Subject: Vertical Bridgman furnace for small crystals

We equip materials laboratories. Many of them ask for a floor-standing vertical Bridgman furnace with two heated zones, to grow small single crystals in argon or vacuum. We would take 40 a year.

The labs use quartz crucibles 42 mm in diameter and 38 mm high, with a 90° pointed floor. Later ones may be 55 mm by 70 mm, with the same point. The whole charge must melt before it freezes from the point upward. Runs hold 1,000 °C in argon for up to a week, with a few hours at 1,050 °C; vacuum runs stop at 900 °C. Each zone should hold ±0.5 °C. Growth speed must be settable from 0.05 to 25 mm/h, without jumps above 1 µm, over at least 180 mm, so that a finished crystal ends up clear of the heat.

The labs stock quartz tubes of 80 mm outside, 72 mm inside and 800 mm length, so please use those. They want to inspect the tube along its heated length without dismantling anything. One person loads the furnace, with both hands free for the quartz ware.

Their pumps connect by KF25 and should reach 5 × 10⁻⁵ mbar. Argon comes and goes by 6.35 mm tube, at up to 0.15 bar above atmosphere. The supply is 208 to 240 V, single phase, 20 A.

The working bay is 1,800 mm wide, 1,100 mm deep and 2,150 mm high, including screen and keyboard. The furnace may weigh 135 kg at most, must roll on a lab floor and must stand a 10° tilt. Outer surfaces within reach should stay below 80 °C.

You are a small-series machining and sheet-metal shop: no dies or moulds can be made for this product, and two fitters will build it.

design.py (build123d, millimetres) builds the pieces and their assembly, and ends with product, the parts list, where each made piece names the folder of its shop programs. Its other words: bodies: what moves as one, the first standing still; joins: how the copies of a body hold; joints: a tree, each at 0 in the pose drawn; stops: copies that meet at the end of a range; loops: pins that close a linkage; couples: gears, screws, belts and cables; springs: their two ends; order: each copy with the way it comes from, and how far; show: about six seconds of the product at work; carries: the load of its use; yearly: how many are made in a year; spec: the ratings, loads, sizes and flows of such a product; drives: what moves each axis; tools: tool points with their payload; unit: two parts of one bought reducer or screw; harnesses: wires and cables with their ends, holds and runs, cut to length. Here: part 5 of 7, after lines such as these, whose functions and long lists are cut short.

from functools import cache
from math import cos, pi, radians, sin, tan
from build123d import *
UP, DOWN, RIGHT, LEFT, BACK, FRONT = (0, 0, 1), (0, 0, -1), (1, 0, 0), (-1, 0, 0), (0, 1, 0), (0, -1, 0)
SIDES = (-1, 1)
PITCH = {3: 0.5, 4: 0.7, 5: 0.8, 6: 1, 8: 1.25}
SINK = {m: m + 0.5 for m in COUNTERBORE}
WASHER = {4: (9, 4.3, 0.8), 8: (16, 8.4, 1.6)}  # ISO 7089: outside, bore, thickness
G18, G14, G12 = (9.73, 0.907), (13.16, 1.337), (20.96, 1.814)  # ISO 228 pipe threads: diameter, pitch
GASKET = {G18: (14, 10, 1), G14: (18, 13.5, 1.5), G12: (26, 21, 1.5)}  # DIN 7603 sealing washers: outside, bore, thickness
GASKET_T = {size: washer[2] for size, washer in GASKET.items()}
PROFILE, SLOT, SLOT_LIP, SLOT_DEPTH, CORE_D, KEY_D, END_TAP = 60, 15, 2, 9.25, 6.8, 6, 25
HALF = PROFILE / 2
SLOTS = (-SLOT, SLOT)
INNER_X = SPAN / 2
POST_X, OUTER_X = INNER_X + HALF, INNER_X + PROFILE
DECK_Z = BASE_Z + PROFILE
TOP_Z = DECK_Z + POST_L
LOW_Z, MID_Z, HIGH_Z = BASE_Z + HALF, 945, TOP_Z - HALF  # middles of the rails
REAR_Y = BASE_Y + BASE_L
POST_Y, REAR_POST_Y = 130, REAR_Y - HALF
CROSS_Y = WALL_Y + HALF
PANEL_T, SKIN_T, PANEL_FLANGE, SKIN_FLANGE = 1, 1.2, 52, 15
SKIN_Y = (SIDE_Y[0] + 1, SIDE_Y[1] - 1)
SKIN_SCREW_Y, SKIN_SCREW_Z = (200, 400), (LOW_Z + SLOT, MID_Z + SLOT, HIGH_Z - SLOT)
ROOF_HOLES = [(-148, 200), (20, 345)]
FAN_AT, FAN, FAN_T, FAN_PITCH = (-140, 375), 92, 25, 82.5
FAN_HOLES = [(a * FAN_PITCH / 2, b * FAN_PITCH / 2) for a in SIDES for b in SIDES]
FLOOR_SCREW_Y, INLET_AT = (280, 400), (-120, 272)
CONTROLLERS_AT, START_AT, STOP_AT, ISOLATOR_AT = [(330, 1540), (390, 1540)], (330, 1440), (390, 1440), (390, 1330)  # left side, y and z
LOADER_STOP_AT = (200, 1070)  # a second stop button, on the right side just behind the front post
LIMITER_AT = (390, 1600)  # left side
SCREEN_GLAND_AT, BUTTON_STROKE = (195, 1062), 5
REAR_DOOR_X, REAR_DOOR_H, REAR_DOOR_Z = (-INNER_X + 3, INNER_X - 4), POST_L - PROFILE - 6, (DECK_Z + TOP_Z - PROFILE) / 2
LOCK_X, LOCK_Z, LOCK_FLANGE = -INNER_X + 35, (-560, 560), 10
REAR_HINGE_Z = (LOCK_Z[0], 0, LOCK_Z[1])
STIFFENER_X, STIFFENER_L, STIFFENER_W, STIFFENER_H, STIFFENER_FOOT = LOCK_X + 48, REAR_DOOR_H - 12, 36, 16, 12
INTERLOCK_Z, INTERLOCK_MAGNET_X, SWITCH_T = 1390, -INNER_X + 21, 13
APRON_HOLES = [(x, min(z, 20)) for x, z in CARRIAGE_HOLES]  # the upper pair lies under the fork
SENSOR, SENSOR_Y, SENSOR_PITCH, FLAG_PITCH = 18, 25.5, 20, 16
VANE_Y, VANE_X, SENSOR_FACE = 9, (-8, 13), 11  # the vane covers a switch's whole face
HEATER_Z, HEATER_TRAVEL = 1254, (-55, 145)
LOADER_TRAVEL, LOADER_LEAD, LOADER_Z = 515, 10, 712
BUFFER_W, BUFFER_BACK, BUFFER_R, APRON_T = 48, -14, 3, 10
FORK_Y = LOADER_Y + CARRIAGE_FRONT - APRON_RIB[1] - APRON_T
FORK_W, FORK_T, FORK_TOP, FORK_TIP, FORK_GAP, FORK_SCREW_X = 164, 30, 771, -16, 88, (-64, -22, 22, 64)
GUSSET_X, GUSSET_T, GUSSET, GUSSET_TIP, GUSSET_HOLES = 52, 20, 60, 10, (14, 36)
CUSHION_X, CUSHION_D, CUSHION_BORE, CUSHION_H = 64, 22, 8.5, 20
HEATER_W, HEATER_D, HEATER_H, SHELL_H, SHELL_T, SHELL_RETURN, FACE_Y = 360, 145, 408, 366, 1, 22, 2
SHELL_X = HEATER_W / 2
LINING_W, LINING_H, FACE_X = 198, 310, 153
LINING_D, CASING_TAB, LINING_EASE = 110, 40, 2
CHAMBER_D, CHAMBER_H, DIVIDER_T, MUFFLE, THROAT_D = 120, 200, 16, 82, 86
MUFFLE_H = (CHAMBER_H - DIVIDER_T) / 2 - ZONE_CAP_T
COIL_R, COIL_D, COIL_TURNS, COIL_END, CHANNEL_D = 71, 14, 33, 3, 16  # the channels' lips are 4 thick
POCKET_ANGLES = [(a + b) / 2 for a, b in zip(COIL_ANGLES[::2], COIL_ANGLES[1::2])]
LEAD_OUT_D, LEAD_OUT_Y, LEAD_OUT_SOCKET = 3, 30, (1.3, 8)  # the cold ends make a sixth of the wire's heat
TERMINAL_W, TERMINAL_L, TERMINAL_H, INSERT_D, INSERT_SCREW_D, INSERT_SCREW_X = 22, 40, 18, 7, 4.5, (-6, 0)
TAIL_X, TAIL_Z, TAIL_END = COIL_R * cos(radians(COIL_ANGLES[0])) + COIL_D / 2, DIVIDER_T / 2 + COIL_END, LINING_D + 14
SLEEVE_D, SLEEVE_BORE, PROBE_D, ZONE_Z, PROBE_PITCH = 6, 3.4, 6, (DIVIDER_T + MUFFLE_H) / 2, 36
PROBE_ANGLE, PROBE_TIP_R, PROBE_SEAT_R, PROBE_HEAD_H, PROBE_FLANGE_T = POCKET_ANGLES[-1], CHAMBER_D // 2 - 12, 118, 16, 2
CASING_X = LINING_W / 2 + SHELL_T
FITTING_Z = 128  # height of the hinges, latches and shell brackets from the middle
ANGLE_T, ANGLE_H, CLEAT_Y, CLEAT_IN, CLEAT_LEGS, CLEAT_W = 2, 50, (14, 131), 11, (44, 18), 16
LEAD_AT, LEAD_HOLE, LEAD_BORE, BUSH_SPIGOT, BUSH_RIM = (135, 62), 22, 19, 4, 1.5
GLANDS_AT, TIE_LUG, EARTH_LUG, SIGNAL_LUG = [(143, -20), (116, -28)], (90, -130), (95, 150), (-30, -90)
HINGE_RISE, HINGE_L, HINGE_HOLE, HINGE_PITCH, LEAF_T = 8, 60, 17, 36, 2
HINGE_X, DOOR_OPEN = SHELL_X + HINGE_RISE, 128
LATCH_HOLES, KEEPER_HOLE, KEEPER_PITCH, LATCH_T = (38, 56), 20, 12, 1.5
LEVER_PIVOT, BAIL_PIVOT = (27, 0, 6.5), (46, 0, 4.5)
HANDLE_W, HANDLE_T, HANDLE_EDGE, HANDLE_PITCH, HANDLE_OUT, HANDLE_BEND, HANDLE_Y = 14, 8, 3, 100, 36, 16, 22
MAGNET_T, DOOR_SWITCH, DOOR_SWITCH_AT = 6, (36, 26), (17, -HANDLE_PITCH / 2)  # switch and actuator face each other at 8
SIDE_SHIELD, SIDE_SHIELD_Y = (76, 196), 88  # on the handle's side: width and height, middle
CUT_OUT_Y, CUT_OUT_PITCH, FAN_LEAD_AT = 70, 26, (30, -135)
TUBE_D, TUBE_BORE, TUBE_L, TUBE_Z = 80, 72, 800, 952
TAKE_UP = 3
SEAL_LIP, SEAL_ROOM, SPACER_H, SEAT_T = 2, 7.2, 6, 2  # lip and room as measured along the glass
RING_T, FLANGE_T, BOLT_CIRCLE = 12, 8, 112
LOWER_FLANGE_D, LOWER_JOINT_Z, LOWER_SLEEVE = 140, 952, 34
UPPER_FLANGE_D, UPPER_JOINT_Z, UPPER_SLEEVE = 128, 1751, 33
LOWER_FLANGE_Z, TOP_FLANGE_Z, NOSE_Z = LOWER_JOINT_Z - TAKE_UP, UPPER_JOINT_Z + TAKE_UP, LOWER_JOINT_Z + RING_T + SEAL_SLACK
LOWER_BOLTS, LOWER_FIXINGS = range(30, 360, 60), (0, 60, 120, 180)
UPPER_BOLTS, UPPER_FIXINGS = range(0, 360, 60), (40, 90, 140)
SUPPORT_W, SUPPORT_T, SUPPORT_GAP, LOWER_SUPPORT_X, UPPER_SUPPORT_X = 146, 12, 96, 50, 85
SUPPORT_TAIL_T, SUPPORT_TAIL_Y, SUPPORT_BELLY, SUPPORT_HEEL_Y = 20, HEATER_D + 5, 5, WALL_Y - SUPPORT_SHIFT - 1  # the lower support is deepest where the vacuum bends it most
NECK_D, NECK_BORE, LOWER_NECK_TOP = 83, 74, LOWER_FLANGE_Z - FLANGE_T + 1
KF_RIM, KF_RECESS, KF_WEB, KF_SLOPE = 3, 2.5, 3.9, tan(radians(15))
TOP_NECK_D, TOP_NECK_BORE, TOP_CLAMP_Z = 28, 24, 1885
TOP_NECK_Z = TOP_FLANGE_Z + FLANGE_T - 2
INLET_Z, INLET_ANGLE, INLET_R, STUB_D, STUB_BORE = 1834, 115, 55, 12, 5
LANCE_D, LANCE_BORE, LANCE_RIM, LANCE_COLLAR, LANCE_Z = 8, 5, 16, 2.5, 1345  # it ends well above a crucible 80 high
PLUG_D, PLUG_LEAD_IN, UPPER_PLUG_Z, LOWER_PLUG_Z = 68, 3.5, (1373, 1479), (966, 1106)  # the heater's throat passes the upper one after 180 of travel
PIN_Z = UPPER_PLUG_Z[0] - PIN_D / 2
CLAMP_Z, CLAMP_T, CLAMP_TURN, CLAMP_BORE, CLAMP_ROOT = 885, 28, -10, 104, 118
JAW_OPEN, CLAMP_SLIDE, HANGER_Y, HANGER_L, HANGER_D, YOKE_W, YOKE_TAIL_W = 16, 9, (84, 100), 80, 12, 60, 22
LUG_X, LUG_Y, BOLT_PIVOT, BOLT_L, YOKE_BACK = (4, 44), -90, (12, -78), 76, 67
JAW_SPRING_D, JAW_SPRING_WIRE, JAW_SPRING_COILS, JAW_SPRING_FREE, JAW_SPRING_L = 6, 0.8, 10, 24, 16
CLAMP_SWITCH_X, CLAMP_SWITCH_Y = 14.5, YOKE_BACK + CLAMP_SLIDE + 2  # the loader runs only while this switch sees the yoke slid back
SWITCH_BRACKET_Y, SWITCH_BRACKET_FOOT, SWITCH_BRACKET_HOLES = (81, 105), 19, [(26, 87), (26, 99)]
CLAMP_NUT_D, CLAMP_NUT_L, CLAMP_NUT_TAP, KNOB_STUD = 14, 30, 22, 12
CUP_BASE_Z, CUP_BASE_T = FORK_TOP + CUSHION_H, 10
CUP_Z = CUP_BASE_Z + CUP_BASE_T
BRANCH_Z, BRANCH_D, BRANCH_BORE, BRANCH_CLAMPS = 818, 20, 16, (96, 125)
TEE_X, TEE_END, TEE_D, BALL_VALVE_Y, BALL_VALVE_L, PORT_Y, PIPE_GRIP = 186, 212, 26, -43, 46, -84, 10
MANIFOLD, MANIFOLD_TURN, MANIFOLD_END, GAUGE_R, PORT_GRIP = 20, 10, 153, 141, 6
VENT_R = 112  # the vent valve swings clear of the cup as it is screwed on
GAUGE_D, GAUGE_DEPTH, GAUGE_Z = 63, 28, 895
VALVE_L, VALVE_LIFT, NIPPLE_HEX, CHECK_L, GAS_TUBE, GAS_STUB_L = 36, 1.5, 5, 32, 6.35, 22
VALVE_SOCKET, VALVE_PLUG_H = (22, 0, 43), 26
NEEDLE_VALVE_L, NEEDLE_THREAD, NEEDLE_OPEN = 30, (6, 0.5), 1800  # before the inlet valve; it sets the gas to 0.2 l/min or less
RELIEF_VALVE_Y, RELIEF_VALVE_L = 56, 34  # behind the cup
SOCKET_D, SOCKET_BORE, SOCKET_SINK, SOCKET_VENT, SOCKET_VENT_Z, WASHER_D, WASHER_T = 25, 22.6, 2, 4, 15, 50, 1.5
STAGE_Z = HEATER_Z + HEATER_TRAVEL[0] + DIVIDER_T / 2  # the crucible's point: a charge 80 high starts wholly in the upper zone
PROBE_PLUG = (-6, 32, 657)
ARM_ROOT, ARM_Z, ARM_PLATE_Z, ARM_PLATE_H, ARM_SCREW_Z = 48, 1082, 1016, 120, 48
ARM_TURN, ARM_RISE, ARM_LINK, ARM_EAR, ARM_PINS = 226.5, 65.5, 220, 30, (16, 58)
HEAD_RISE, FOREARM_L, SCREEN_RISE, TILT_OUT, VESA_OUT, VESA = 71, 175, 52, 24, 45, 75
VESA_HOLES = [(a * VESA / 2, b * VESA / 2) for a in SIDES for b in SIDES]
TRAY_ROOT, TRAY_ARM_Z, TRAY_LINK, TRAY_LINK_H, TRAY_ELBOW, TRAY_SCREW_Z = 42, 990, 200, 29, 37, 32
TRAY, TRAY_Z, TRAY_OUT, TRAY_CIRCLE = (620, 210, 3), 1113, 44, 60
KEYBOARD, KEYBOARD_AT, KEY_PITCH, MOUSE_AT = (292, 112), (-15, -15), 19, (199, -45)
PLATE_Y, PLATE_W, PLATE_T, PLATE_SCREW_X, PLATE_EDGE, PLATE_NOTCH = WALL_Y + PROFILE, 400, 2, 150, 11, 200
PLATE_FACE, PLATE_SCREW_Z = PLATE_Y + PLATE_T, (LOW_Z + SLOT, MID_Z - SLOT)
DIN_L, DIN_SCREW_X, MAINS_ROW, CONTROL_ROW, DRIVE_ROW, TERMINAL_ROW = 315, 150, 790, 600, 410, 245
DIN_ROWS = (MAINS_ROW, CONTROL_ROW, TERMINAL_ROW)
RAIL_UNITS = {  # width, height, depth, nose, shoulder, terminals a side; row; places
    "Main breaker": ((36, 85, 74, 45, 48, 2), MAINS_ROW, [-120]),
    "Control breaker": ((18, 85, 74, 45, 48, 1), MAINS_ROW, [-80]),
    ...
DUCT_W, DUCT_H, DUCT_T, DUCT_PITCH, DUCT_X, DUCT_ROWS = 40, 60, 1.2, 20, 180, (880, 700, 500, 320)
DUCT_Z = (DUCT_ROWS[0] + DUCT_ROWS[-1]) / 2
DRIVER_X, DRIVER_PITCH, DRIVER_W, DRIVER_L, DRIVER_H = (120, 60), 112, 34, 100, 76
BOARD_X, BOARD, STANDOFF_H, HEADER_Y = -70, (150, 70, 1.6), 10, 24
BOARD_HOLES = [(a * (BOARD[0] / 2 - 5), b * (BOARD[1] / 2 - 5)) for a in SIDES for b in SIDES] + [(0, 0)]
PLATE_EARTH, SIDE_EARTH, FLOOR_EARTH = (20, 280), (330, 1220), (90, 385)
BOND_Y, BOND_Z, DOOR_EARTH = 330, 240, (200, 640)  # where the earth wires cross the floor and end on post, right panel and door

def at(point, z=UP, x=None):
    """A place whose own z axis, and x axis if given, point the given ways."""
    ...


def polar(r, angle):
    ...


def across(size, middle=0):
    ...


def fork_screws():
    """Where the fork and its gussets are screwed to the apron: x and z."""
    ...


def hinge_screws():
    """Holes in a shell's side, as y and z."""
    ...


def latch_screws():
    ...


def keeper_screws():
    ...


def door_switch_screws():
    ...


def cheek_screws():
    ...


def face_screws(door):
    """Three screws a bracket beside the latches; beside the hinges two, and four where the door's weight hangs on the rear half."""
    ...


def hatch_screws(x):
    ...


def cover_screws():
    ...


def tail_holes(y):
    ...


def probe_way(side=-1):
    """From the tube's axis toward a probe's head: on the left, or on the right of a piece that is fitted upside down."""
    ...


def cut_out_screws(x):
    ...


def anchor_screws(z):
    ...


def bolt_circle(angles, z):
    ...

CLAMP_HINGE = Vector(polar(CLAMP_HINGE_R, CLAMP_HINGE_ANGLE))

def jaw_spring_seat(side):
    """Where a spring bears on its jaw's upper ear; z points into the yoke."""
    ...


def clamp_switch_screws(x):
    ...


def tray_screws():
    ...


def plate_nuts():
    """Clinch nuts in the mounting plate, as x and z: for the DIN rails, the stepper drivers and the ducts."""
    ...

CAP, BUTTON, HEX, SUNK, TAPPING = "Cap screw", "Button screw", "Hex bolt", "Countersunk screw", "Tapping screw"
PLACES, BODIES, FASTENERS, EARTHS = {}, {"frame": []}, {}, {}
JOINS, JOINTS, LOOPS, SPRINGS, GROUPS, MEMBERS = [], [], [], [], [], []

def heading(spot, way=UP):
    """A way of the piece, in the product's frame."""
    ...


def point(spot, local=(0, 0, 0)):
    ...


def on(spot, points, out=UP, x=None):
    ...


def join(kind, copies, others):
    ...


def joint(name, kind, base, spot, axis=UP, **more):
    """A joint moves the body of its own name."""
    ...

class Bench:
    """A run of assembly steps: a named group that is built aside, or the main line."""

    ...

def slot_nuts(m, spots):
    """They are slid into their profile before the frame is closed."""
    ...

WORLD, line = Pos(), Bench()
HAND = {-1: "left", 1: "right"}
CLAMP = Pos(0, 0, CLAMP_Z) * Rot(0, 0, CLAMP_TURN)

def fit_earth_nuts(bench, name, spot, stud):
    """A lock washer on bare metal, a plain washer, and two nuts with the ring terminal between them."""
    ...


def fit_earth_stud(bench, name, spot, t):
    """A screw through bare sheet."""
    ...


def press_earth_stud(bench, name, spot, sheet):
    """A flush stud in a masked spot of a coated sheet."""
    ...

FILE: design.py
def build_lining(name, half, door):
    """The inner casing with lining, elements, terminals and, in the rear half, the brackets for the zone probes."""
    bench, ends = Bench(f"{name} lining", name), [half, half * Rot(0, 180, 0)]
    zones, back = [e * Pos(0, 0, DIVIDER_T / 2) for e in ends], LINING_D + SHELL_T

    def zone(spot):
        upper = spot is zones[0]
        group = Bench(f"{name} {'upper' if upper else 'lower'} zone", name)
        muffle = group.fit("Muffle" if door else "Probe muffle" if upper else "Lower probe muffle", spot)
        element = group.fit("Heating element", spot, DOWN, MUFFLE_H + 5)
        probed = None if door else PROBE_ANGLE if upper else 180 - PROBE_ANGLE
        ribs = [group.fit("Probe rib" if a == probed else "Muffle rib", spot * Rot(0, 0, a), DOWN, MUFFLE_H + 5)[0] for a in POCKET_ANGLES]
        join("glue", element + ribs, muffle)  # refractory cement
        lead_outs = group.fit("Lead rod", on(spot, [(s * TAIL_X, LEAD_OUT_Y, COIL_END) for s in SIDES[::1 if upper else -1]], BACK), UP, 12)
        join("weld", element, lead_outs)  # TIG
        bench.take(group, heading(spot))
        return muffle, lead_outs

    divider = bench.fit("Zone divider", half)
    muffles, lead_outs = (sum(copies, []) for copies in zip(*map(zone, zones)))
    caps = bench.fit("Zone cap", [spot * Pos(0, 0, MUFFLE_H) for spot in zones])
    sides = [bench.fit(piece, e * Pos((LINING_W / 2 + MUFFLE) / 2, 0, 0), RIGHT)[0] for piece, e in zip(("Side lining", "Side lining" if door else "Probe lining"), ends)]
    board = bench.fit("Back lining", half, BACK, 50)
    throats = bench.fit("Throat block", [e * Pos(0, 0, CHAMBER_H / 2) for e in ends])
    casing, bush = Bench(f"{name} casing", name), half * at((LEAD_AT[0], FACE_Y, -LEAD_AT[1] if door else LEAD_AT[1]), FRONT)
    sheet = casing.fit("Door casing" if door else "Rear casing", half)
    join("weld", sheet, casing.fit("Lead bush", bush, UP, 8))  # TIG
    if not door:
        join("weld", casing.fit("Probe bracket", [half * Pos(0, 0, s * ZONE_Z) for s in SIDES], LEFT), sheet)  # spot welds
    bench.take(casing, heading(half, BACK), LINING_D + 20)
    bench.screws(TAPPING, 3.5, 25, [spot for e in ends for spot in on(e, anchor_screws(LINING_H / 2 + SHELL_T))])
    sleeves = bench.fit("Lead sleeve", on(half, tail_holes(MUFFLE), BACK), UP, 50)
    join("glue", muffles, divider + sides)  # refractory cement
    join("glue", board, muffles + caps + throats + sleeves)
    for k, spot in enumerate(on(half, [(s * TAIL_X, back, 0) for s in SIDES], BACK, LEFT)):
        _, *inserts = bench.unit([("Heater terminal", spot, None), *[("Terminal insert", spot * Pos(0, y, TERMINAL_H / 2) * Rot(180 * (y < 0), 0, 0), None) for y in (TAIL_Z, -TAIL_Z)]])
        for insert, lead_out in zip(inserts, lead_outs[k::2]):
            join("clamp", [insert], [lead_out])
    bench.screws(TAPPING, 3.5, 25, on(half, [(s * TAIL_X, back + TERMINAL_H, 0) for s in SIDES], BACK))
    return bench


def fit_zone_sensors(rear):
    """Both probes and the cut-out go in through the hatch."""
    for s in SIDES:
        probe = rear * at(probe_way() * PROBE_SEAT_R + (0, 0, s * ZONE_Z), probe_way(), UP)
        line.step(line.place("Zone probe", [probe], "heater"), [point(WORLD, probe_way() * (PROBE_SEAT_R - PROBE_TIP_R + 5)), (-70, 0, 0)])
        line.screws(BUTTON, 3, 5, on(probe, [(x, 0, PROBE_FLANGE_T) for x in across(PROBE_PITCH)]), "heater", 80)
    line.fit("Thermal cut-out", rear * at((-CASING_X, CUT_OUT_Y, 0), LEFT, UP), UP, 90, "heater")
    line.screws(TAPPING, 3.5, 9.5, on(rear, cut_out_screws(-CASING_X - 2), LEFT), "heater", 80)


def build_shell(name, half, door):
    """The outer shell with its brackets and cleats; more cleats take the cable ties and the earth stud."""
    bench, ends, wall = Bench(f"{name} shell", name), [half, half * Rot(0, 180, 0)], SHELL_X - SHELL_T
    shell = bench.fit("Door shell" if door else "Rear shell", half)
    cleats = [e * at((s * wall, y, HEATER_H / 2 - SHELL_T), UP, (s, 0, 0)) for e in ends for s in SIDES for y in CLEAT_Y]
    join("weld", bench.fit("Cover cleat", cleats), shell)  # spot welds
    for k, z in enumerate(across(2 * FITTING_Z), 1):
        hinged, spot = Bench(f"{name} hinge bracket {k}", name), half * Pos(0, 0, z)
        bracket = hinged.fit("Shell bracket", spot)
        join("press", hinged.fit("Clinch nut M5", on(spot, [(wall - ANGLE_T, HINGE_HOLE, z) for z in across(HINGE_PITCH)], LEFT), UP, 5), bracket)
        bench.take(hinged, heading(spot, (-1, 1, 0)), 40)
        join("weld", bracket + bench.fit("Shell bracket", spot * Rot(0, 180, 0), (-1, 1, 0), 40), shell)
    upright = -1 if door else 1
    tie, earth = (half * at((wall, y, upright * z), FRONT, RIGHT) for y, z in (TIE_LUG, EARTH_LUG))
    join("weld", bench.fit("Cover cleat", [tie, earth], LEFT, 90), shell)
    fit_earth_stud(bench, name, earth * Pos(-CLEAT_IN, 0, 0), ANGLE_T)
    if door:
        join("weld", bench.fit("Heat shield", half * Pos(0, HEATER_D - SHELL_T, 0), UP, SHELL_H), shell)
        join("weld", bench.fit("Side shield", half * Pos(-wall, SIDE_SHIELD_Y, 0) * Rot(0, 0, 90), FRONT, 40), shell)
    else:
        join("weld", bench.fit("Cover cleat", half * at((SIGNAL_LUG[0], HEATER_D - SHELL_T, SIGNAL_LUG[1]), UP, BACK), LEFT, 90), shell)
        join("press", bench.fit("Clinch nut M4", on(half, hatch_screws(-wall), RIGHT), UP, 5), shell)
    return bench


def close_heater():
    for name, shell in (("heater", "Rear shell"), ("door", "Door shell")):
        for k in range(2):
            cover, spot = Bench(f"{name} cover {k + 1}", name), PLACES[shell][0] * Rot(0, 180 * k, 0) * Pos(0, 0, HEATER_H / 2)
            join("weld", cover.fit("End cover", spot), cover.fit("Cover collar", spot, DOWN, 50))  # TIG
            line.take(cover, heading(spot), 46)
            line.screws(BUTTON, 4, 6, on(spot, cover_screws()), name)
    hatch = PLACES["Rear shell"][0] * Pos(-SHELL_X, 0, 0)
    line.fit("Service hatch", hatch, LEFT, body="heater")
    line.screws(BUTTON, 4, 6, on(hatch, hatch_screws(-SHELL_T), LEFT), "heater")


def fit_fan(bench, piece, spot, t):
    """Under a sheet that lies on z = 0; it blows through the sheet."""
    bench.fit(piece, spot * Pos(0, 0, -FAN_T), DOWN)
    bench.screws(BUTTON, 4, 30, on(spot, [(*p, t) for p in FAN_HOLES]))
    bench.fit("Nut M4", on(spot, [(*p, -FAN_T) for p in FAN_HOLES], DOWN))


def build_heater():
    rear, hinge = Pos(0, 0, HEATER_Z), Pos(HINGE_X, 0, 0)
    door = rear * hinge * Rot(0, 0, DOOR_OPEN) * hinge.inverse() * Rot(180, 0, 0)
    bench = build_shell("heater", rear, False)
    bench.fit("Latch keeper", on(rear, [(-SHELL_X, 0, s * FITTING_Z) for s in SIDES], LEFT, FRONT))
    bench.screws(BUTTON, 3, 5, on(rear, [(-SHELL_X - LATCH_T, *p) for p in keeper_screws()], LEFT))
    bench.fit("Door switch", rear * at((SHELL_T - SHELL_X, *DOOR_SWITCH_AT), RIGHT, UP), UP, 90)
    bench.screws(BUTTON, 3, 5, on(rear, [(-SHELL_X, *p) for p in door_switch_screws()], LEFT))
    for x, z in GLANDS_AT:
        bench.fit("Cable gland", rear * at((x, HEATER_D, z), BACK))
        bench.fit("Gland nut", rear * at((x, HEATER_D - SHELL_T, z), FRONT))
    fit_fan(bench, "Shell fan", rear * at((0, HEATER_D, 0), FRONT, RIGHT), SHELL_T)
    bench.fit("Shell grommet", rear * at((FAN_LEAD_AT[0], HEATER_D, FAN_LEAD_AT[1]), BACK), UP, 8)
    line.take(bench, FRONT, 100)
    line.screws(BUTTON, 6, 12, on(rear, [(x, HEATER_D - SHELL_T, z) for x, z in cheek_screws()], FRONT), "heater")
    line.take(build_lining("heater", rear, False), FRONT, HEATER_D)
    line.screws(BUTTON, 3, 5, on(rear, [(x, FACE_Y, z) for x, z in face_screws(False)], FRONT), "heater")
    fit_zone_sensors(rear)

    bench = build_shell("door", door, True)
    for level, z in (("upper", -FITTING_Z), ("lower", FITTING_Z)):
        latch = door * at((-SHELL_X, 0, z), LEFT, BACK)
        base, lever, bail = bench.unit([("Latch base", latch, None), ("Latch lever", latch, f"{level} latch"), ("Latch bail", latch, f"{level} bail")])
        joint(f"{level} latch", "hinge", "door", latch * Pos(LEVER_PIVOT), FRONT, range=(0, 70), after={f"{level} bail": 90}, holds_by="hand")
        joint(f"{level} bail", "hinge", f"{level} latch", latch * Pos(BAIL_PIVOT), BACK, range=(0, 180), holds_by="hand")
    bench.screws(BUTTON, 3, 5, on(door, [(-SHELL_X - LATCH_T, *p) for p in latch_screws()], LEFT))
    bench.fit("Door handle", door * at((-SHELL_X, HANDLE_Y, 0), LEFT, UP))
    upper, lower = on(door, [(SHELL_T - SHELL_X, HANDLE_Y, z) for z in across(HANDLE_PITCH)], RIGHT)
    bench.fit("Door actuator", door * at((SHELL_T - SHELL_X, DOOR_SWITCH_AT[0], -DOOR_SWITCH_AT[1]), RIGHT, UP), UP, 100)
    bench.screws(BUTTON, 5, 10, [upper], clear=90)
    bench.screws(CAP, 5, 16, [lower * Pos(0, 0, MAGNET_T)], clear=90)
    bench.take(build_lining("door", door, True), heading(door, FRONT), HEATER_D)
    bench.screws(BUTTON, 3, 5, on(door, [(x, FACE_Y, z) for x, z in face_screws(True)], FRONT))
    for z in across(2 * FITTING_Z):
        line.unit([("Hinge fixed leaf", rear * hinge * Pos(0, 0, z), "heater"), ("Hinge moving leaf", door * hinge * Pos(0, 0, -z), "door")], RIGHT)
    heads = [(SHELL_X + LEAF_T, *p) for p in hinge_screws()]
    line.screws(BUTTON, 5, 8, on(rear, heads, RIGHT), "heater")
    line.take(bench, heading(door, LEFT), 60)
    line.screws(BUTTON, 5, 8, on(door, heads, RIGHT), "door")
    joint("door", "hinge", "heater", rear * hinge, range=(-DOOR_OPEN, 7), after={"upper bail": 25, "lower bail": 25}, holds_by="hand")


def fit_seals(bench, spot, sleeve, ledge):
    """Two O-rings with their spacer, and the soft seat for the tube's end."""
    spacer, middle = sleeve - SEAL_LIP - SEAL_ROOM, SEAL_ROOM * (1 - sin(radians(45)))
    bench.fit("Tube seal", spot * Pos(0, 0, spacer + middle), DOWN, 40)
    bench.fit("Seal spacer", spot * Pos(0, 0, spacer - SPACER_H), DOWN, 40)
    bench.fit("Tube seal", spot * Pos(0, 0, spacer - SPACER_H - middle), DOWN, 40)
    return bench.fit("Tube seat", spot * Pos(0, 0, -ledge - SEAT_T), DOWN)


def fit_gasket(bench, size, spot):
    """A sealing washer on a port's face."""
    bench.fit(f"Sealing washer {GASKET[size][1]}", spot, UP, 12)


def fit_centring_ring(bench, size, spot):
    seal = Bench(f"{size} seal {len(PLACES.get(f'{size} ring', [])) + 1}", bench.body)
    copy = seal.fit(f"{size} ring", spot)
    seal.fit(f"{size} seal", spot)
    bench.take(seal, heading(spot))
    return copy


def fit_kf_clamp(bench, size, spot, flanges):
    for piece, half in (("back", spot * Rot(180, 0, 0)), ("front", spot)):
        join("clamp", bench.fit(f"{size} clamp {piece}", half, BACK), flanges)


def fit_solenoid(bench, name, spot, coil_turn, exit_way, way):
    coil = spot * Rot(0, 0, coil_turn)
    plug = coil * at(VALVE_SOCKET, RIGHT, exit_way)
    bench.unit([("Solenoid body", spot, None), ("Solenoid coil", coil, None), ("Solenoid plunger", spot, name)], way, 12)
    bench.fit("Valve plug", plug, UP, 10)
    bench.screws(CAP, 3, 25, [plug * Pos(0, 0, 20)], clear=8)
    joint(name, "slide", bench.body, spot * Pos(0, 0, 20), range=(0, VALVE_LIFT))


def build_closure():
    """The cup with its gas and vacuum parts, which rides on the loader."""
    bench, manifold = Bench("closure", "loader"), Pos(0, 0, BRANCH_Z) * Rot(0, 0, MANIFOLD_TURN)
    clamps = [at((x, 0, BRANCH_Z), RIGHT, lug) for x, lug in zip(BRANCH_CLAMPS, (FRONT, DOWN))]
    base = bench.fit("Cup base", Pos(0, 0, CUP_BASE_Z))
    socket = bench.fit("Stem socket", Pos(0, 0, CUP_Z - SOCKET_SINK))
    join("weld", socket, base + bench.fit("Plug washer", Pos(0, 0, LOWER_PLUG_Z[0] - WASHER_T)))  # TIG, as all vacuum welds
    cup = bench.fit("Closure cup", Pos(0, 0, CUP_Z), UP, 180)
    stub = bench.fit("Branch stub", clamps[0] * Pos(0, 0, -KF_WEB / 2))
    relief = at((0, RELIEF_VALVE_Y, BRANCH_Z), BACK, RIGHT)
    join("weld", cup, base + stub + bench.fit("Gas manifold", manifold, FRONT) + bench.fit("Relief stub", relief))
    fit_gasket(bench, G18, relief * Pos(0, 0, -GASKET_T[G18]))
    bench.fit("Relief valve", relief)
    fit_gasket(bench, G18, at((0, 0, CUP_BASE_Z), DOWN))
    bench.fit("Probe gland", Pos(0, 0, CUP_BASE_Z), DOWN)

    vent = manifold * at((-MANIFOLD / 2, -VENT_R, 0), LEFT)
    fit_gasket(bench, G18, vent)
    bench.fit("Hex nipple", vent)
    fit_gasket(bench, G18, vent * Pos(0, 0, NIPPLE_HEX - GASKET_T[G18]))
    fit_solenoid(bench, "vent valve", manifold * at((-MANIFOLD / 2 - NIPPLE_HEX - VALVE_L / 2, -VENT_R, 0), DOWN, LEFT), 180, FRONT, RIGHT)
    for piece, z in (("Check valve", NIPPLE_HEX + VALVE_L), ("Gas stub", NIPPLE_HEX + VALVE_L + CHECK_L)):
        fit_gasket(bench, G18, vent * Pos(0, 0, z))
        bench.fit(piece, vent * Pos(0, 0, z))
    fit_gasket(bench, G14, manifold * Pos(0, -GAUGE_R, MANIFOLD / 2))
    gauge = at(point(manifold, (0, -GAUGE_R, GAUGE_Z - BRANCH_Z)), FRONT, RIGHT)
    dial = gauge * Pos(0, 0, GAUGE_DEPTH / 2 - 7)
    bench.unit([("Gauge case", gauge, None), ("Gauge dial", dial, None), ("Gauge window", dial * Pos(0, 0, 4.5), None), ("Gauge pointer", dial * Rot(0, 0, 117), "pointer")], BACK)
    joint("pointer", "hinge", "loader", dial, range=(-162, 108), holds_by="load")

    tee, valve = Bench("tee", "loader"), Pos(TEE_X, BALL_VALVE_Y, BRANCH_Z)
    body = tee.fit("Branch tee", at((BRANCH_CLAMPS[1] + KF_WEB / 2, 0, BRANCH_Z), RIGHT, FRONT))
    join("weld", body, tee.fit("Valve stub", valve * at((0, BALL_VALVE_L / 2, 0), FRONT)))
    fit_gasket(tee, G12, valve * at((0, BALL_VALVE_L / 2 + GASKET_T[G12], 0), FRONT))
    pair = tee.unit([("Ball valve body", valve, None), ("Ball valve handle", valve, "vacuum valve")], FRONT)
    joint("vacuum valve", "hinge", "loader", valve, range=(0, 90), holds_by=pair)
    fit_gasket(tee, G12, valve * at((0, -BALL_VALVE_L / 2, 0), FRONT))
    port = tee.fit("Vacuum port", valve * at((0, -BALL_VALVE_L / 2, 0), FRONT, RIGHT))
    join("snap", tee.fit("Port cap", at((TEE_X, PORT_Y, BRANCH_Z), FRONT)), port)
    fit_gasket(tee, G14, at((TEE_END, 0, BRANCH_Z), RIGHT))
    tee.fit("Pressure transmitter", at((TEE_END, 0, BRANCH_Z), RIGHT))
    fit_centring_ring(bench, "KF16", clamps[0])
    nipple = bench.fit("Branch nipple", at((sum(BRANCH_CLAMPS) / 2, 0, BRANCH_Z), RIGHT))
    fit_kf_clamp(bench, "KF16", clamps[0], stub + nipple)
    fit_centring_ring(bench, "KF16", clamps[1])
    bench.take(tee, RIGHT)
    fit_kf_clamp(bench, "KF16", clamps[1], nipple + body)

    join("rests", fit_centring_ring(bench, "Closure", Pos(0, 0, CLAMP_Z)), cup)
    stem = bench.fit("Stem", Pos(0, 0, CUP_Z - SOCKET_SINK), UP, 180)
    join("rests", stem, base)
    join("rests", bench.fit("Lower plug", Pos(0, 0, LOWER_PLUG_Z[0]), UP, 190), ["Plug washer-1"])
    stage = bench.fit("Stage", Pos(0, 0, STAGE_Z), UP, 50)
    join("rests", stage, stem)
    join("rests", bench.fit("Crucible", Pos(0, 0, STAGE_Z)), stage)
    probe, _ = bench.unit([("Crucible probe", Pos(0, 0, CUP_BASE_Z), None), ("Probe plug", Pos(PROBE_PLUG), None)], DOWN, 490)
    join("clamp", ["Probe gland-1"], [probe])
    return bench


def build_ring_clamp(bench):
    bolt = CLAMP * at((*BOLT_PIVOT, 0), LEFT, BACK)
    nut = bolt * Pos(0, 0, BOLT_PIVOT[0] + LUG_X[1])
    bench.fit("Clamp yoke", CLAMP, BACK, 70, "clamp")
    for s, spot in ((1, CLAMP), (-1, CLAMP * Rot(0, 180, 0))):
        name, pin = f"{HAND[s]} jaw", CLAMP * Pos(s * CLAMP_HINGE.X, CLAMP_HINGE.Y, -CLAMP_T / 2)
        ear = CLAMP * jaw_spring_seat(s).location
        spring = bench.fit("Jaw spring", ear, DOWN, JAW_SPRING_L, "clamp")
        SPRINGS.append({"copy": spring[0], "from": [name, point(ear)], "to": ["clamp", point(ear, (0, 0, JAW_SPRING_L))]})
        jaw = bench.place("Clamp jaw", [spot], name)
        bench.step(jaw, [point(Rot(0, 0, CLAMP_TURN), (s * x, y, 0)) for x, y in ((12, -14), (60, 0))])
        join("press", bench.fit("Clamp pin", pin, UP, CLAMP_T + 1, name), jaw)
        joint(name, "hinge", "clamp", spot * Pos(CLAMP_HINGE), range=(0, JAW_OPEN), after=released(name))
    bench.fit("Swing bolt", bolt, LEFT, 22, "swing bolt")
    join("press", bench.fit("Clamp pin", CLAMP * Pos(*BOLT_PIVOT, -CLAMP_T / 2), UP, CLAMP_T + 1, "right jaw"), ["Clamp jaw-1"])
    bench.fit("Clamp nut", nut, body="clamp knob")
    bench.fit("Clamp knob", nut * Pos(0, 0, CLAMP_NUT_L), body="clamp knob")
    joint("clamp", "slide", "frame", CLAMP * Pos(0, HANGER_Y[0], 8), BACK, range=(0, CLAMP_SLIDE), after=released("clamp"), holds_by="hand")
    joint("swing bolt", "hinge", "right jaw", CLAMP * Pos(BOLT_PIVOT), range=(0, 85), after=released("swing bolt"), holds_by="hand")
    joint("clamp knob", "screw", "swing bolt", nut, pitch=PITCH[8], range=(0, 5760), comes_out=True)


UNCLAMPED = {"clamp knob": 1080, "swing bolt": 25, "right jaw": JAW_OPEN, "left jaw": JAW_OPEN, "clamp": CLAMP_SLIDE}


def released(name):
    """The moves that open the ring clamp, up to the one named."""
    return dict(list(UNCLAMPED.items())[:list(UNCLAMPED).index(name)])


def latches(lever, bail):
    """Both toggle latches of the heater's door, set alike."""
    return {f"{level} {part}": angle for level in ("upper", "lower") for part, angle in (("latch", lever), ("bail", bail))}


def build_supports():
    lower, upper, washer = Pos(0, 0, MID_Z + HALF), Pos(0, 0, TOP_Z), WASHER[8][2]
    seats = on(lower, [(s * LOWER_SUPPORT_X, CROSS_Y + d, SUPPORT_TAIL_T) for s in SIDES for d in SLOTS])
    line.fit("Lower support", lower, FRONT, 160)
    line.fit("Washer M8", seats)
    line.slot_screws(HEX, 8, 30, [spot * Pos(0, 0, washer) for spot in seats], SUPPORT_TAIL_T + washer)
    line.fit("Upper support", upper, FRONT, 160)
    line.slot_screws(CAP, 8, 12, on(upper, [(s * UPPER_SUPPORT_X, POST_Y + d, SUPPORT_T - SINK[8]) for s in SIDES for d in SLOTS]), SUPPORT_T - SINK[8])


def build_tube():
    lower, upper = Pos(0, 0, LOWER_JOINT_Z), Pos(0, 0, UPPER_JOINT_Z) * Rot(0, 180, 0)
    gland = Bench("lower gland")
    gland.fit("Lower seal ring", lower)
    seat = fit_seals(gland, lower, LOWER_SLEEVE, LOWER_JOINT_Z - TUBE_Z)
    throat = Bench("lower flange")
    flange = throat.fit("Lower flange", Pos(0, 0, LOWER_FLANGE_Z))
    join("weld", flange, throat.fit("Lower neck", Pos(0, 0, LOWER_NECK_TOP), DOWN))
    join("rests", seat, flange)
    gland.take(throat, DOWN)
    gland.fit("Flange spacer", on(WORLD, bolt_circle(LOWER_FIXINGS, LOWER_FLANGE_Z)))
    closure = build_closure()
    closure.take(gland, UP, 400)
    build_ring_clamp(closure)
    line.take(closure, DOWN, 320)
    line.screws(CAP, 5, 30, on(WORLD, bolt_circle(LOWER_FIXINGS, NOSE_Z + SUPPORT_T - SINK[5])), clear=14, singly=True)
    hangers = on(WORLD, [(*polar(y, 90 + CLAMP_TURN), NOSE_Z) for y in HANGER_Y], DOWN, RIGHT)
    line.fit("Hanger sleeve", hangers, RIGHT, 90)
    line.fit("Hanger screw", [h * Pos(0, 0, HANGER_L) for h in hangers], UP, HANGER_L + 10)
    line.fit("Switch bracket", CLAMP, RIGHT, 100)
    line.screws(BUTTON, 4, 8, on(CLAMP, [(*p, NOSE_Z - CLAMP_Z - ANGLE_T) for p in SWITCH_BRACKET_HOLES], DOWN))
    line.fit("Clamp switch", CLAMP * Pos(CLAMP_SWITCH_X, CLAMP_SWITCH_Y - SENSOR_FACE, 0), RIGHT, 100)
    line.screws(CAP, 3, 20, on(CLAMP, clamp_switch_screws(CLAMP_SWITCH_X + SENSOR), RIGHT))

    fork, apron = Bench("fork", "loader"), Pos(0, FORK_Y, LOADER_Z)
    fork.fit("Loader apron", apron)
    prongs = fork.fit("Loader fork", Pos(0, 0, FORK_TOP), FRONT)
    fork.fit("Fork gusset", [Pos(s * GUSSET_X, FORK_Y, FORK_TOP - FORK_T) for s in SIDES], DOWN, 100)
    fork.screws(CAP, 5, 16, [at((x, FORK_Y + APRON_T - SINK[5], z), BACK) for x, z in fork_screws()])
    cushions = fork.fit("Cushion", [Pos(s * CUSHION_X, 0, FORK_TOP) for s in SIDES])
    join("rests", cushions, prongs)
    join("rests", ["Cup base-1"], cushions)
    line.take(fork, DOWN, 150)
    line.screws(CAP, 5, 30, on(apron, [(x, SINK[5], z) for x, z in APRON_HOLES], FRONT), "loader")
    line.fit("Cushion screw", [at((s * CUSHION_X, 0, FORK_TOP - FORK_T), DOWN) for s in SIDES], UP, 60, "loader")

    tube = line.fit("Quartz tube", Pos(0, 0, TUBE_Z), UP, TUBE_L + 10)
    join("rests", tube, seat)
    line.screws(SUNK, 5, 20, on(lower, bolt_circle(LOWER_BOLTS, -TAKE_UP - FLANGE_T), DOWN), singly=True)
    line.fit("Upper seal ring", upper, DOWN, 40)
    line.screws(CAP, 5, 16, on(upper, bolt_circle(UPPER_FIXINGS, RING_T + FLANGE_T)), singly=True)
    join("rests", fit_seals(line, upper, UPPER_SLEEVE, TUBE_Z + TUBE_L - UPPER_JOINT_Z), tube)
    head, side = Bench("tube head"), Rot(0, 0, INLET_ANGLE)
    flange = head.fit("Top flange", upper * Pos(0, 0, -TAKE_UP))
    neck = head.fit("Top neck", side * Pos(0, 0, TOP_NECK_Z))
    join("weld", neck, flange + head.fit("Inlet stub", side * at((INLET_R - VALVE_L / 2, 0, INLET_Z), RIGHT)))
    fit_gasket(head, G18, side * at((INLET_R - VALVE_L / 2 - GASKET_T[G18], 0, INLET_Z), RIGHT))
    fit_solenoid(head, "inlet valve", side * at((INLET_R, 0, INLET_Z), BACK, LEFT), 90, BACK, LEFT)
    fit_gasket(head, G18, side * at((INLET_R + VALVE_L / 2, 0, INLET_Z), RIGHT))
    throttle = side * at((INLET_R + (VALVE_L + NEEDLE_VALVE_L) / 2, 0, INLET_Z), FRONT, LEFT)
    pair = head.unit([("Needle valve body", throttle, None), ("Needle valve stem", throttle, "needle valve")], LEFT, 12)
    joint("needle valve", "screw", "frame", throttle * Pos(0, 0, 12), pitch=NEEDLE_THREAD[1], range=(0, NEEDLE_OPEN), holds_by=pair)
    fit_gasket(head, G18, throttle * at((-NEEDLE_VALVE_L / 2, 0, 0), LEFT))
    head.fit("Gas stub", throttle * at((-NEEDLE_VALVE_L / 2, 0, 0), LEFT))
    lance = head.fit("Gas lance", Pos(0, 0, TOP_NECK_Z), UP, TOP_CLAMP_Z - LANCE_Z)
    join("rests", lance, flange)
    plug = head.fit("Upper plug", Pos(0, 0, UPPER_PLUG_Z[0]), DOWN, 160)
    pin = head.fit("Plug pin", at((0, 0, PIN_Z), RIGHT), UP, 60)
    join("glue", pin, plug)  # refractory cement
    top = side * Pos(0, 0, TOP_CLAMP_Z)
    fit_centring_ring(head, "KF25", top)
    fit_kf_clamp(head, "KF25", top, neck + head.fit("Blank flange", top * Pos(0, 0, KF_WEB / 2)))
    line.take(head, UP, UPPER_JOINT_Z - LANCE_Z + 10)
    line.screws(SUNK, 5, 20, on(upper, bolt_circle(UPPER_BOLTS, -TAKE_UP - FLANGE_T), DOWN))


def on_plate(x, z):
    return at((x, PLATE_Y + PLATE_T, z), BACK, LEFT)


def on_left_panel(y, z):
    return at((-OUTER_X - SKIN_T, y, z), LEFT, FRONT)


def build_electrics():
    bench, (rail_nuts, driver_nuts, duct_nuts) = Bench("electrics"), plate_nuts()
    board = on_plate(BOARD_X, DRIVE_ROW) * Pos(0, 0, STANDOFF_H - PLATE_T)
    plate = bench.fit("Mounting plate", Pos(0, PLATE_Y, PLATE_SCREW_Z[0]))
    join("press", bench.fit("Clinch nut M4", [at((x, PLATE_Y, z), FRONT) for x, z in rail_nuts + driver_nuts + duct_nuts], UP, 5), plate)
    join("press", bench.fit("Standoff", on(board, [(*p, -STANDOFF_H) for p in BOARD_HOLES]), DOWN, 12), plate)
    rails = dict(zip(DIN_ROWS, bench.fit("DIN rail", [on_plate(0, z) for z in DIN_ROWS])))
    for piece, (_, row, xs) in RAIL_UNITS.items():
        parts = ("Relay heat sink", piece) if piece == "Solid state relay" else (piece,)
        for x in xs:
            foot, *_ = bench.unit([(part, on_plate(x, row), None) for part in parts], LEFT, DIN_L)
            join("clamp", [foot], [rails[row]])
    bench.screws(BUTTON, 4, 6, [on_plate(*p) * Pos(0, 0, 1) for p in rail_nuts])
    bench.fit("Stepper driver", [on_plate(x, DRIVE_ROW) for x in DRIVER_X])
    bench.screws(BUTTON, 4, 8, [on_plate(*p) * Pos(0, 0, 3) for p in driver_nuts])
    bench.fit("Interface board", board)
    bench.screws(BUTTON, 3, 8, on(board, [(*p, BOARD[2]) for p in BOARD_HOLES]))
    bench.fit("Upright duct", [at((s * DUCT_X, PLATE_FACE, DUCT_Z), BACK, UP) for s in SIDES], UP, 120)
    bench.fit("Cross duct", [on_plate(0, z) for z in DUCT_ROWS], UP, 120)
    bench.screws(BUTTON, 4, 6, [on_plate(*p) * Pos(0, 0, DUCT_T) for p in duct_nuts])
    fit_earth_stud(bench, "plate", on_plate(*PLATE_EARTH), PLATE_T)
    line.take(bench, [(0, 60, 0), (0, 0, 40), (0, 220, 0)])
    line.slot_screws(BUTTON, 5, 10, [on_plate(s * PLATE_SCREW_X, z) for s in SIDES for z in PLATE_SCREW_Z], PLATE_T, clear=130)


def fit_side_screws(s):
    line.slot_screws(BUTTON, 5, 8, [at((s * (OUTER_X + SKIN_T), y, z), (s, 0, 0)) for y in SKIN_SCREW_Y for z in SKIN_SCREW_Z], SKIN_T)


def fit_control(bench, name, fixed, bezel, moving, spot, kind="slide", travel=(-BUTTON_STROKE, 0)):
    switch = bench.fit(fixed, spot, DOWN)
    bench.fit(bezel, spot)
    joint(name, kind, "frame", spot, range=travel, holds_by=switch + bench.fit(moving, spot, body=name))


def build_cabinet():
    floor, fixings = Bench("floor"), [at((s * (POST_X - SLOT), y, DECK_Z), UP, BACK) for s in SIDES for y in FLOOR_SCREW_Y]
    for spot in fixings:
        line.fit("Hammer nut", spot, UP, 10)
        line.steps[-1]["turn"] = {"at": point(spot), "axis": UP, "angle": 90}
    press_earth_stud(floor, "floor", Pos(*FLOOR_EARTH, DECK_Z + SKIN_T), floor.fit("Floor", Pos(0, 0, DECK_Z)))
    line.take(floor)
    line.screws(BUTTON, 5, 8, [spot * Pos(0, 0, SKIN_T) for spot in fixings])
    post = at((INNER_X, REAR_POST_Y - SLOT, BOND_Z), LEFT, BACK)
    slot_nuts(4, [post])
    fit_earth_nuts(line, "frame", post, line.fit("Set screw", post * Pos(0, 0, 10), UP, 17))
    interlock = at((-INNER_X, REAR_POST_Y - SLOT, INTERLOCK_Z), RIGHT, DOWN)
    line.fit("Cabinet switch", interlock)
    line.slot_screws(CAP, 4, 20, on(interlock, [(x, 0, SWITCH_T) for x in across(SENSOR_PITCH)]), SWITCH_T)
    line.fit("Cord gland", at((*INLET_AT, DECK_Z), DOWN))
    line.fit("Gland nut", Pos(*INLET_AT, DECK_Z + SKIN_T))

    roof = Bench("roof")
    roof.fit("Roof", Pos(0, 0, TOP_Z))
    fit_fan(roof, "Fan", Pos(*FAN_AT, TOP_Z), SKIN_T)
    roof.fit("Grommet", [Pos(*p, TOP_Z + SKIN_T) for p in ROOF_HOLES], UP, 8)
    line.take(roof, UP, 200)
    line.slot_screws(BUTTON, 5, 8, [Pos(s * (POST_X - SLOT), y, TOP_Z + SKIN_T) for s in SIDES for y in SKIN_SCREW_Y], SKIN_T)

    controls = Bench("control panel")
    panel = controls.fit("Left panel", Pos(-OUTER_X, SKIN_Y[0], LOW_Z))
    join("snap", controls.fit("Temperature controller", [on_left_panel(*p) for p in CONTROLLERS_AT], UP, 85), panel)
    join("snap", controls.fit("Temperature limiter", on_left_panel(*LIMITER_AT), UP, 85), panel)
    fit_control(controls, "start button", "Start switch", "Button bezel", "Start button", on_left_panel(*START_AT))
    fit_control(controls, "stop button", "Stop switch", "Bezel nut", "Stop button", on_left_panel(*STOP_AT))
    fit_control(controls, "isolator", "Isolator", "Bezel nut", "Isolator knob", on_left_panel(*ISOLATOR_AT), "hinge", (0, 90))
    press_earth_stud(controls, "side", at((-OUTER_X, *SIDE_EARTH), RIGHT, BACK), panel)
    controls.fit("Small gland", on_left_panel(*SCREEN_GLAND_AT))
    controls.fit("Small gland nut", at((-OUTER_X, *SCREEN_GLAND_AT), RIGHT))
    line.take(controls, LEFT, 90)
    fit_side_screws(-1)


def build_right_side():
    side = Bench("right side")
    press_earth_stud(side, "right", at((OUTER_X, BOND_Y, BOND_Z), LEFT, BACK), side.fit("Right panel", Pos(OUTER_X, SKIN_Y[0], LOW_Z)))
    fit_control(side, "loader stop button", "Stop switch", "Bezel nut", "Stop button", at((OUTER_X + SKIN_T, *LOADER_STOP_AT), RIGHT, BACK))
    line.take(side, RIGHT, 60)
    fit_side_screws(1)

def close_cabinet():
    for piece in ("Upright duct", "Cross duct"):
        for k, spot in enumerate(PLACES[piece]):
            join("clamp", line.fit(f"{piece} cover", spot), [f"{piece}-{k + 1}"])

    door = Bench("rear door", "rear door")
    locks = {f"{level} lock": at((LOCK_X, REAR_Y, REAR_DOOR_Z + z), BACK, LEFT) for level, z in zip(("lower", "upper"), LOCK_Z)}
    pin = Pos(POST_X - SLOT - HINGE_HOLE, REAR_Y + HINGE_RISE, REAR_DOOR_Z)
    rows = [z for middle in REAR_HINGE_Z for z in across(HINGE_PITCH, middle)]
    leaf, magnet = door.fit("Rear door", Pos(0, REAR_Y, REAR_DOOR_Z)), at((INTERLOCK_MAGNET_X, REAR_Y - SKIN_T, INTERLOCK_Z), FRONT)
    join("weld", door.fit("Door stiffener", Pos(STIFFENER_X, REAR_Y - SKIN_T, REAR_DOOR_Z), FRONT), leaf)  # spot welds
    stud = at((DOOR_EARTH[0], REAR_Y - SKIN_T, DOOR_EARTH[1]), FRONT, RIGHT)
    press_earth_stud(door, "rear", stud, leaf)
    mount = door.fit("Tie mount", stud * Pos(0, -70, 0))
    join("glue", mount, leaf)
    door.screws(BUTTON, 5, 16, [magnet * at((0, 0, -SKIN_T), DOWN)])
    door.fit("Door magnet", magnet)
    door.fit("Nut M5", magnet * Pos(0, 0, MAGNET_T))
    joint("rear door", "hinge", "frame", pin, DOWN, range=(0, 180), after=dict.fromkeys(locks, 90), holds_by="hand")
    for name, lock in locks.items():
        pair = door.unit([("Lock housing", lock, None), ("Lock spindle", lock, name)])
        door.fit("Lock housing nut", lock * at((0, 0, -SKIN_T), DOWN))
        door.fit("Lock tongue", lock, DOWN, body=name)
        joint(name, "hinge", "rear door", lock, range=(0, 90), holds_by=pair)
    for z in REAR_HINGE_Z:
        door.unit([("Hinge moving leaf", pin * at((0, 0, z), UP, BACK), None), ("Hinge fixed leaf", pin * at((0, 0, z), DOWN, BACK), "frame")], RIGHT)
    door.screws(BUTTON, 5, 10, on(pin, [(-HINGE_HOLE, LEAF_T - HINGE_RISE, z) for z in rows], BACK))
    door.fit("Nut M5", on(pin, [(-HINGE_HOLE, -SKIN_T - HINGE_RISE, z) for z in rows], FRONT))
    wire_bonding(mount[0])
    line.take(door, [(3.5, 0, 0), (0, 40, 0)])
    line.slot_screws(BUTTON, 5, 10, on(pin, [(HINGE_HOLE, LEAF_T - HINGE_RISE, z) for z in rows], BACK), LEAF_T)


def build_operator_station():
    root = Pos(-OUTER_X - ARM_ROOT, POST_Y, ARM_Z)
    shoulder = root * Rot(0, 0, ARM_TURN)
    lower, upper = (shoulder * Pos(ARM_EAR, 0, z) * Rot(0, -ARM_RISE, 0) for z in ARM_PINS)
    reach, rise = polar(ARM_LINK, ARM_RISE)
    head = shoulder * Pos(2 * ARM_EAR + reach, 0, rise + HEAD_RISE)
    elbow = Pos(head.position)
    screen = elbow * Pos(-FOREARM_L, 0, SCREEN_RISE)
    parts = line.unit([("Arm wall plate", root, None), ("Arm shoulder", shoulder, "screen swivel"), ("Arm link", upper, "screen lift"), ("Arm head", head, "screen head"),
                       ("Forearm", elbow * Rot(0, 0, 180), "screen elbow"), ("Screen swivel", screen, "screen pan"), ("Screen plate", screen, "screen tilt"),
                       ("Arm link", lower * Rot(180, 0, 0), "screen stay"), ("Arm collar", root * Pos(0, 0, -2), None), ("Arm collar", head * Pos(0, 0, -2), "screen head")], LEFT)
    line.slot_screws(CAP, 6, 16, [at((-OUTER_X - 8, POST_Y + y, ARM_PLATE_Z + z), LEFT) for y in SLOTS for z in (-ARM_SCREW_Z, -ARM_SCREW_Z / 3)], 8)
    back = screen * Pos(0, -VESA_OUT, 0)
    computer, glass = line.unit([("Touch PC", back, "screen tilt"), ("Touch screen", back, "screen tilt")], FRONT)
    join("glue", [glass], [computer])
    line.screws(BUTTON, 4, 8, on(back, [(x, 3, z) for x, z in VESA_HOLES], BACK), "screen tilt")
    joint("screen swivel", "hinge", "frame", root, range=(-60, 40), holds_by=parts[0:2])
    joint("screen lift", "hinge", "screen swivel", upper, BACK, range=(0, 60), holds_by=parts[1:3])
    joint("screen head", "hinge", "screen lift", upper * Pos(ARM_LINK, 0, 0), FRONT)
    joint("screen stay", "hinge", "screen swivel", lower, BACK)
    joint("screen elbow", "hinge", "screen head", elbow, range=(-30, 90), holds_by=parts[3:5])
    joint("screen pan", "hinge", "screen elbow", screen, range=(-90, 10), holds_by=parts[4:6])
    joint("screen tilt", "hinge", "screen pan", screen * Pos(0, -TILT_OUT, 0), RIGHT, range=(-20, 20), holds_by=parts[5:7])
    LOOPS.append({"between": ["screen stay", "screen head"], "at": point(lower, (ARM_LINK, 0, 0)), "axis": heading(lower, BACK)})

    root = Pos(-OUTER_X - TRAY_ROOT, REAR_POST_Y, TRAY_ARM_Z)
    first = root * Rot(0, 0, 180)
    second = first * Pos(TRAY_LINK, 0, TRAY_LINK_H + 1) * Rot(0, 0, TRAY_ELBOW)
    wrist = Pos((second * Pos(TRAY_LINK, 0, TRAY_LINK_H + 1)).position)
    parts = line.unit([("Tray wall plate", root, None), ("Tray inner link", first, "tray swivel"), ("Tray outer link", second, "tray elbow"), ("Tray head", wrist, "tray")], LEFT)
    line.slot_screws(CAP, 6, 16, on(root, [(TRAY_ROOT - 8, y, s * TRAY_SCREW_Z) for y in SLOTS for s in SIDES], LEFT), 8)
    spot = Pos(wrist.position.X, wrist.position.Y - TRAY_OUT, TRAY_Z)
    tray = line.fit("Keyboard tray", spot, body="tray")
    line.screws(SUNK, 4, 10, on(spot, tray_screws()), "tray")
    for piece, middle in (("Keyboard", KEYBOARD_AT), ("Mouse", MOUSE_AT)):
        join("rests", line.fit(piece, spot * Pos(*middle, TRAY[2]), body="tray"), tray)
    joint("tray swivel", "hinge", "frame", root, range=(-80, 5), holds_by=parts[0:2])
    joint("tray elbow", "hinge", "tray swivel", second, range=(-90, 10), holds_by=parts[1:3])
    joint("tray", "hinge", "tray elbow", wrist, range=(-5, 90), holds_by=parts[2:4])


# ---------------------------------------------------------------- Wiring
# Mains, 208 to 240 V, 16 A: cord, terminals, isolator, 20 A breaker with 30 mA earth leakage trip, contactor; then for each zone a 10 A breaker, a solid state relay
#   and "Heater power" to two elements of 15.8 ohms in series (7.6 A). A 6 A breaker feeds the power supply.
# Earth: plate and left panel by "Mains", the upper panel by "Panel earth", both heater halves by "Heater power" (0.04 and 0.06 ohms), and floor, frame,
#   right panel and rear door by "Bonding", each on a stud of its own.
# 24 V, 6.3 A, fused three ways on the interface board:
#   drives, 4 A: drive relay, two stepper drivers, "Loader motor" and "Heater motor" to the motors and their brakes;
#   logic, 3 A: logic controller, two temperature controllers, the limiter, the heater's fan, "Screen" to the PC, and both safety loops;
#   field, 1 A: "Inlet valve", "Closure" (vent valve, transmitter), "Loader limits", "Heater limits", "Fan".
# Rear door switch and both stop buttons drop the drive relay. Their second contacts, the heater's door switch, its thermal cut-out, both
#   controllers' alarms and the limiter, in series, drop the contactor. The limiter reads a junction of its own in each zone, and trips
#   at 1230 C. Relay and contactor each hold themselves in by a contact of their own, so nothing moves or heats again until the start
#   button is pressed. The clamp switch reaches the logic controller by "Loader motor".
# The logic controller reads the coils of relay and contactor, and each driver's alarm. Its outputs are fed through the drive relay, so a stop also ends the
#   pulses, disables both drivers and shuts both gas valves. It then drops every move, and after the start button waits for a command to home the slides.
# Zone probes, door switch, cut-out and the heater's fan reach the left panel by "Heater signals"; the crucible probe reaches the logic
#   controller by "Closure".
HARNESSES = []
TOP, BOTTOM = 1, -1
ZONE_AMPS = 7.7
BREAKOUT = 18  # how far before its corner a branch parts from the bundle
EARTH, PROBE_CABLE = "green-yellow", "2x0.25 stranded type K extension cable"
HOT_PROBE_CABLE, HOT_WIRE = "2x0.25 stranded type K thermocouple cable, glass-insulated, 400 C", "nickel-plated copper mica glass"
WIRED_IN_PLACE = {"fitted_in_place": True, "keyed": "coding keys"}
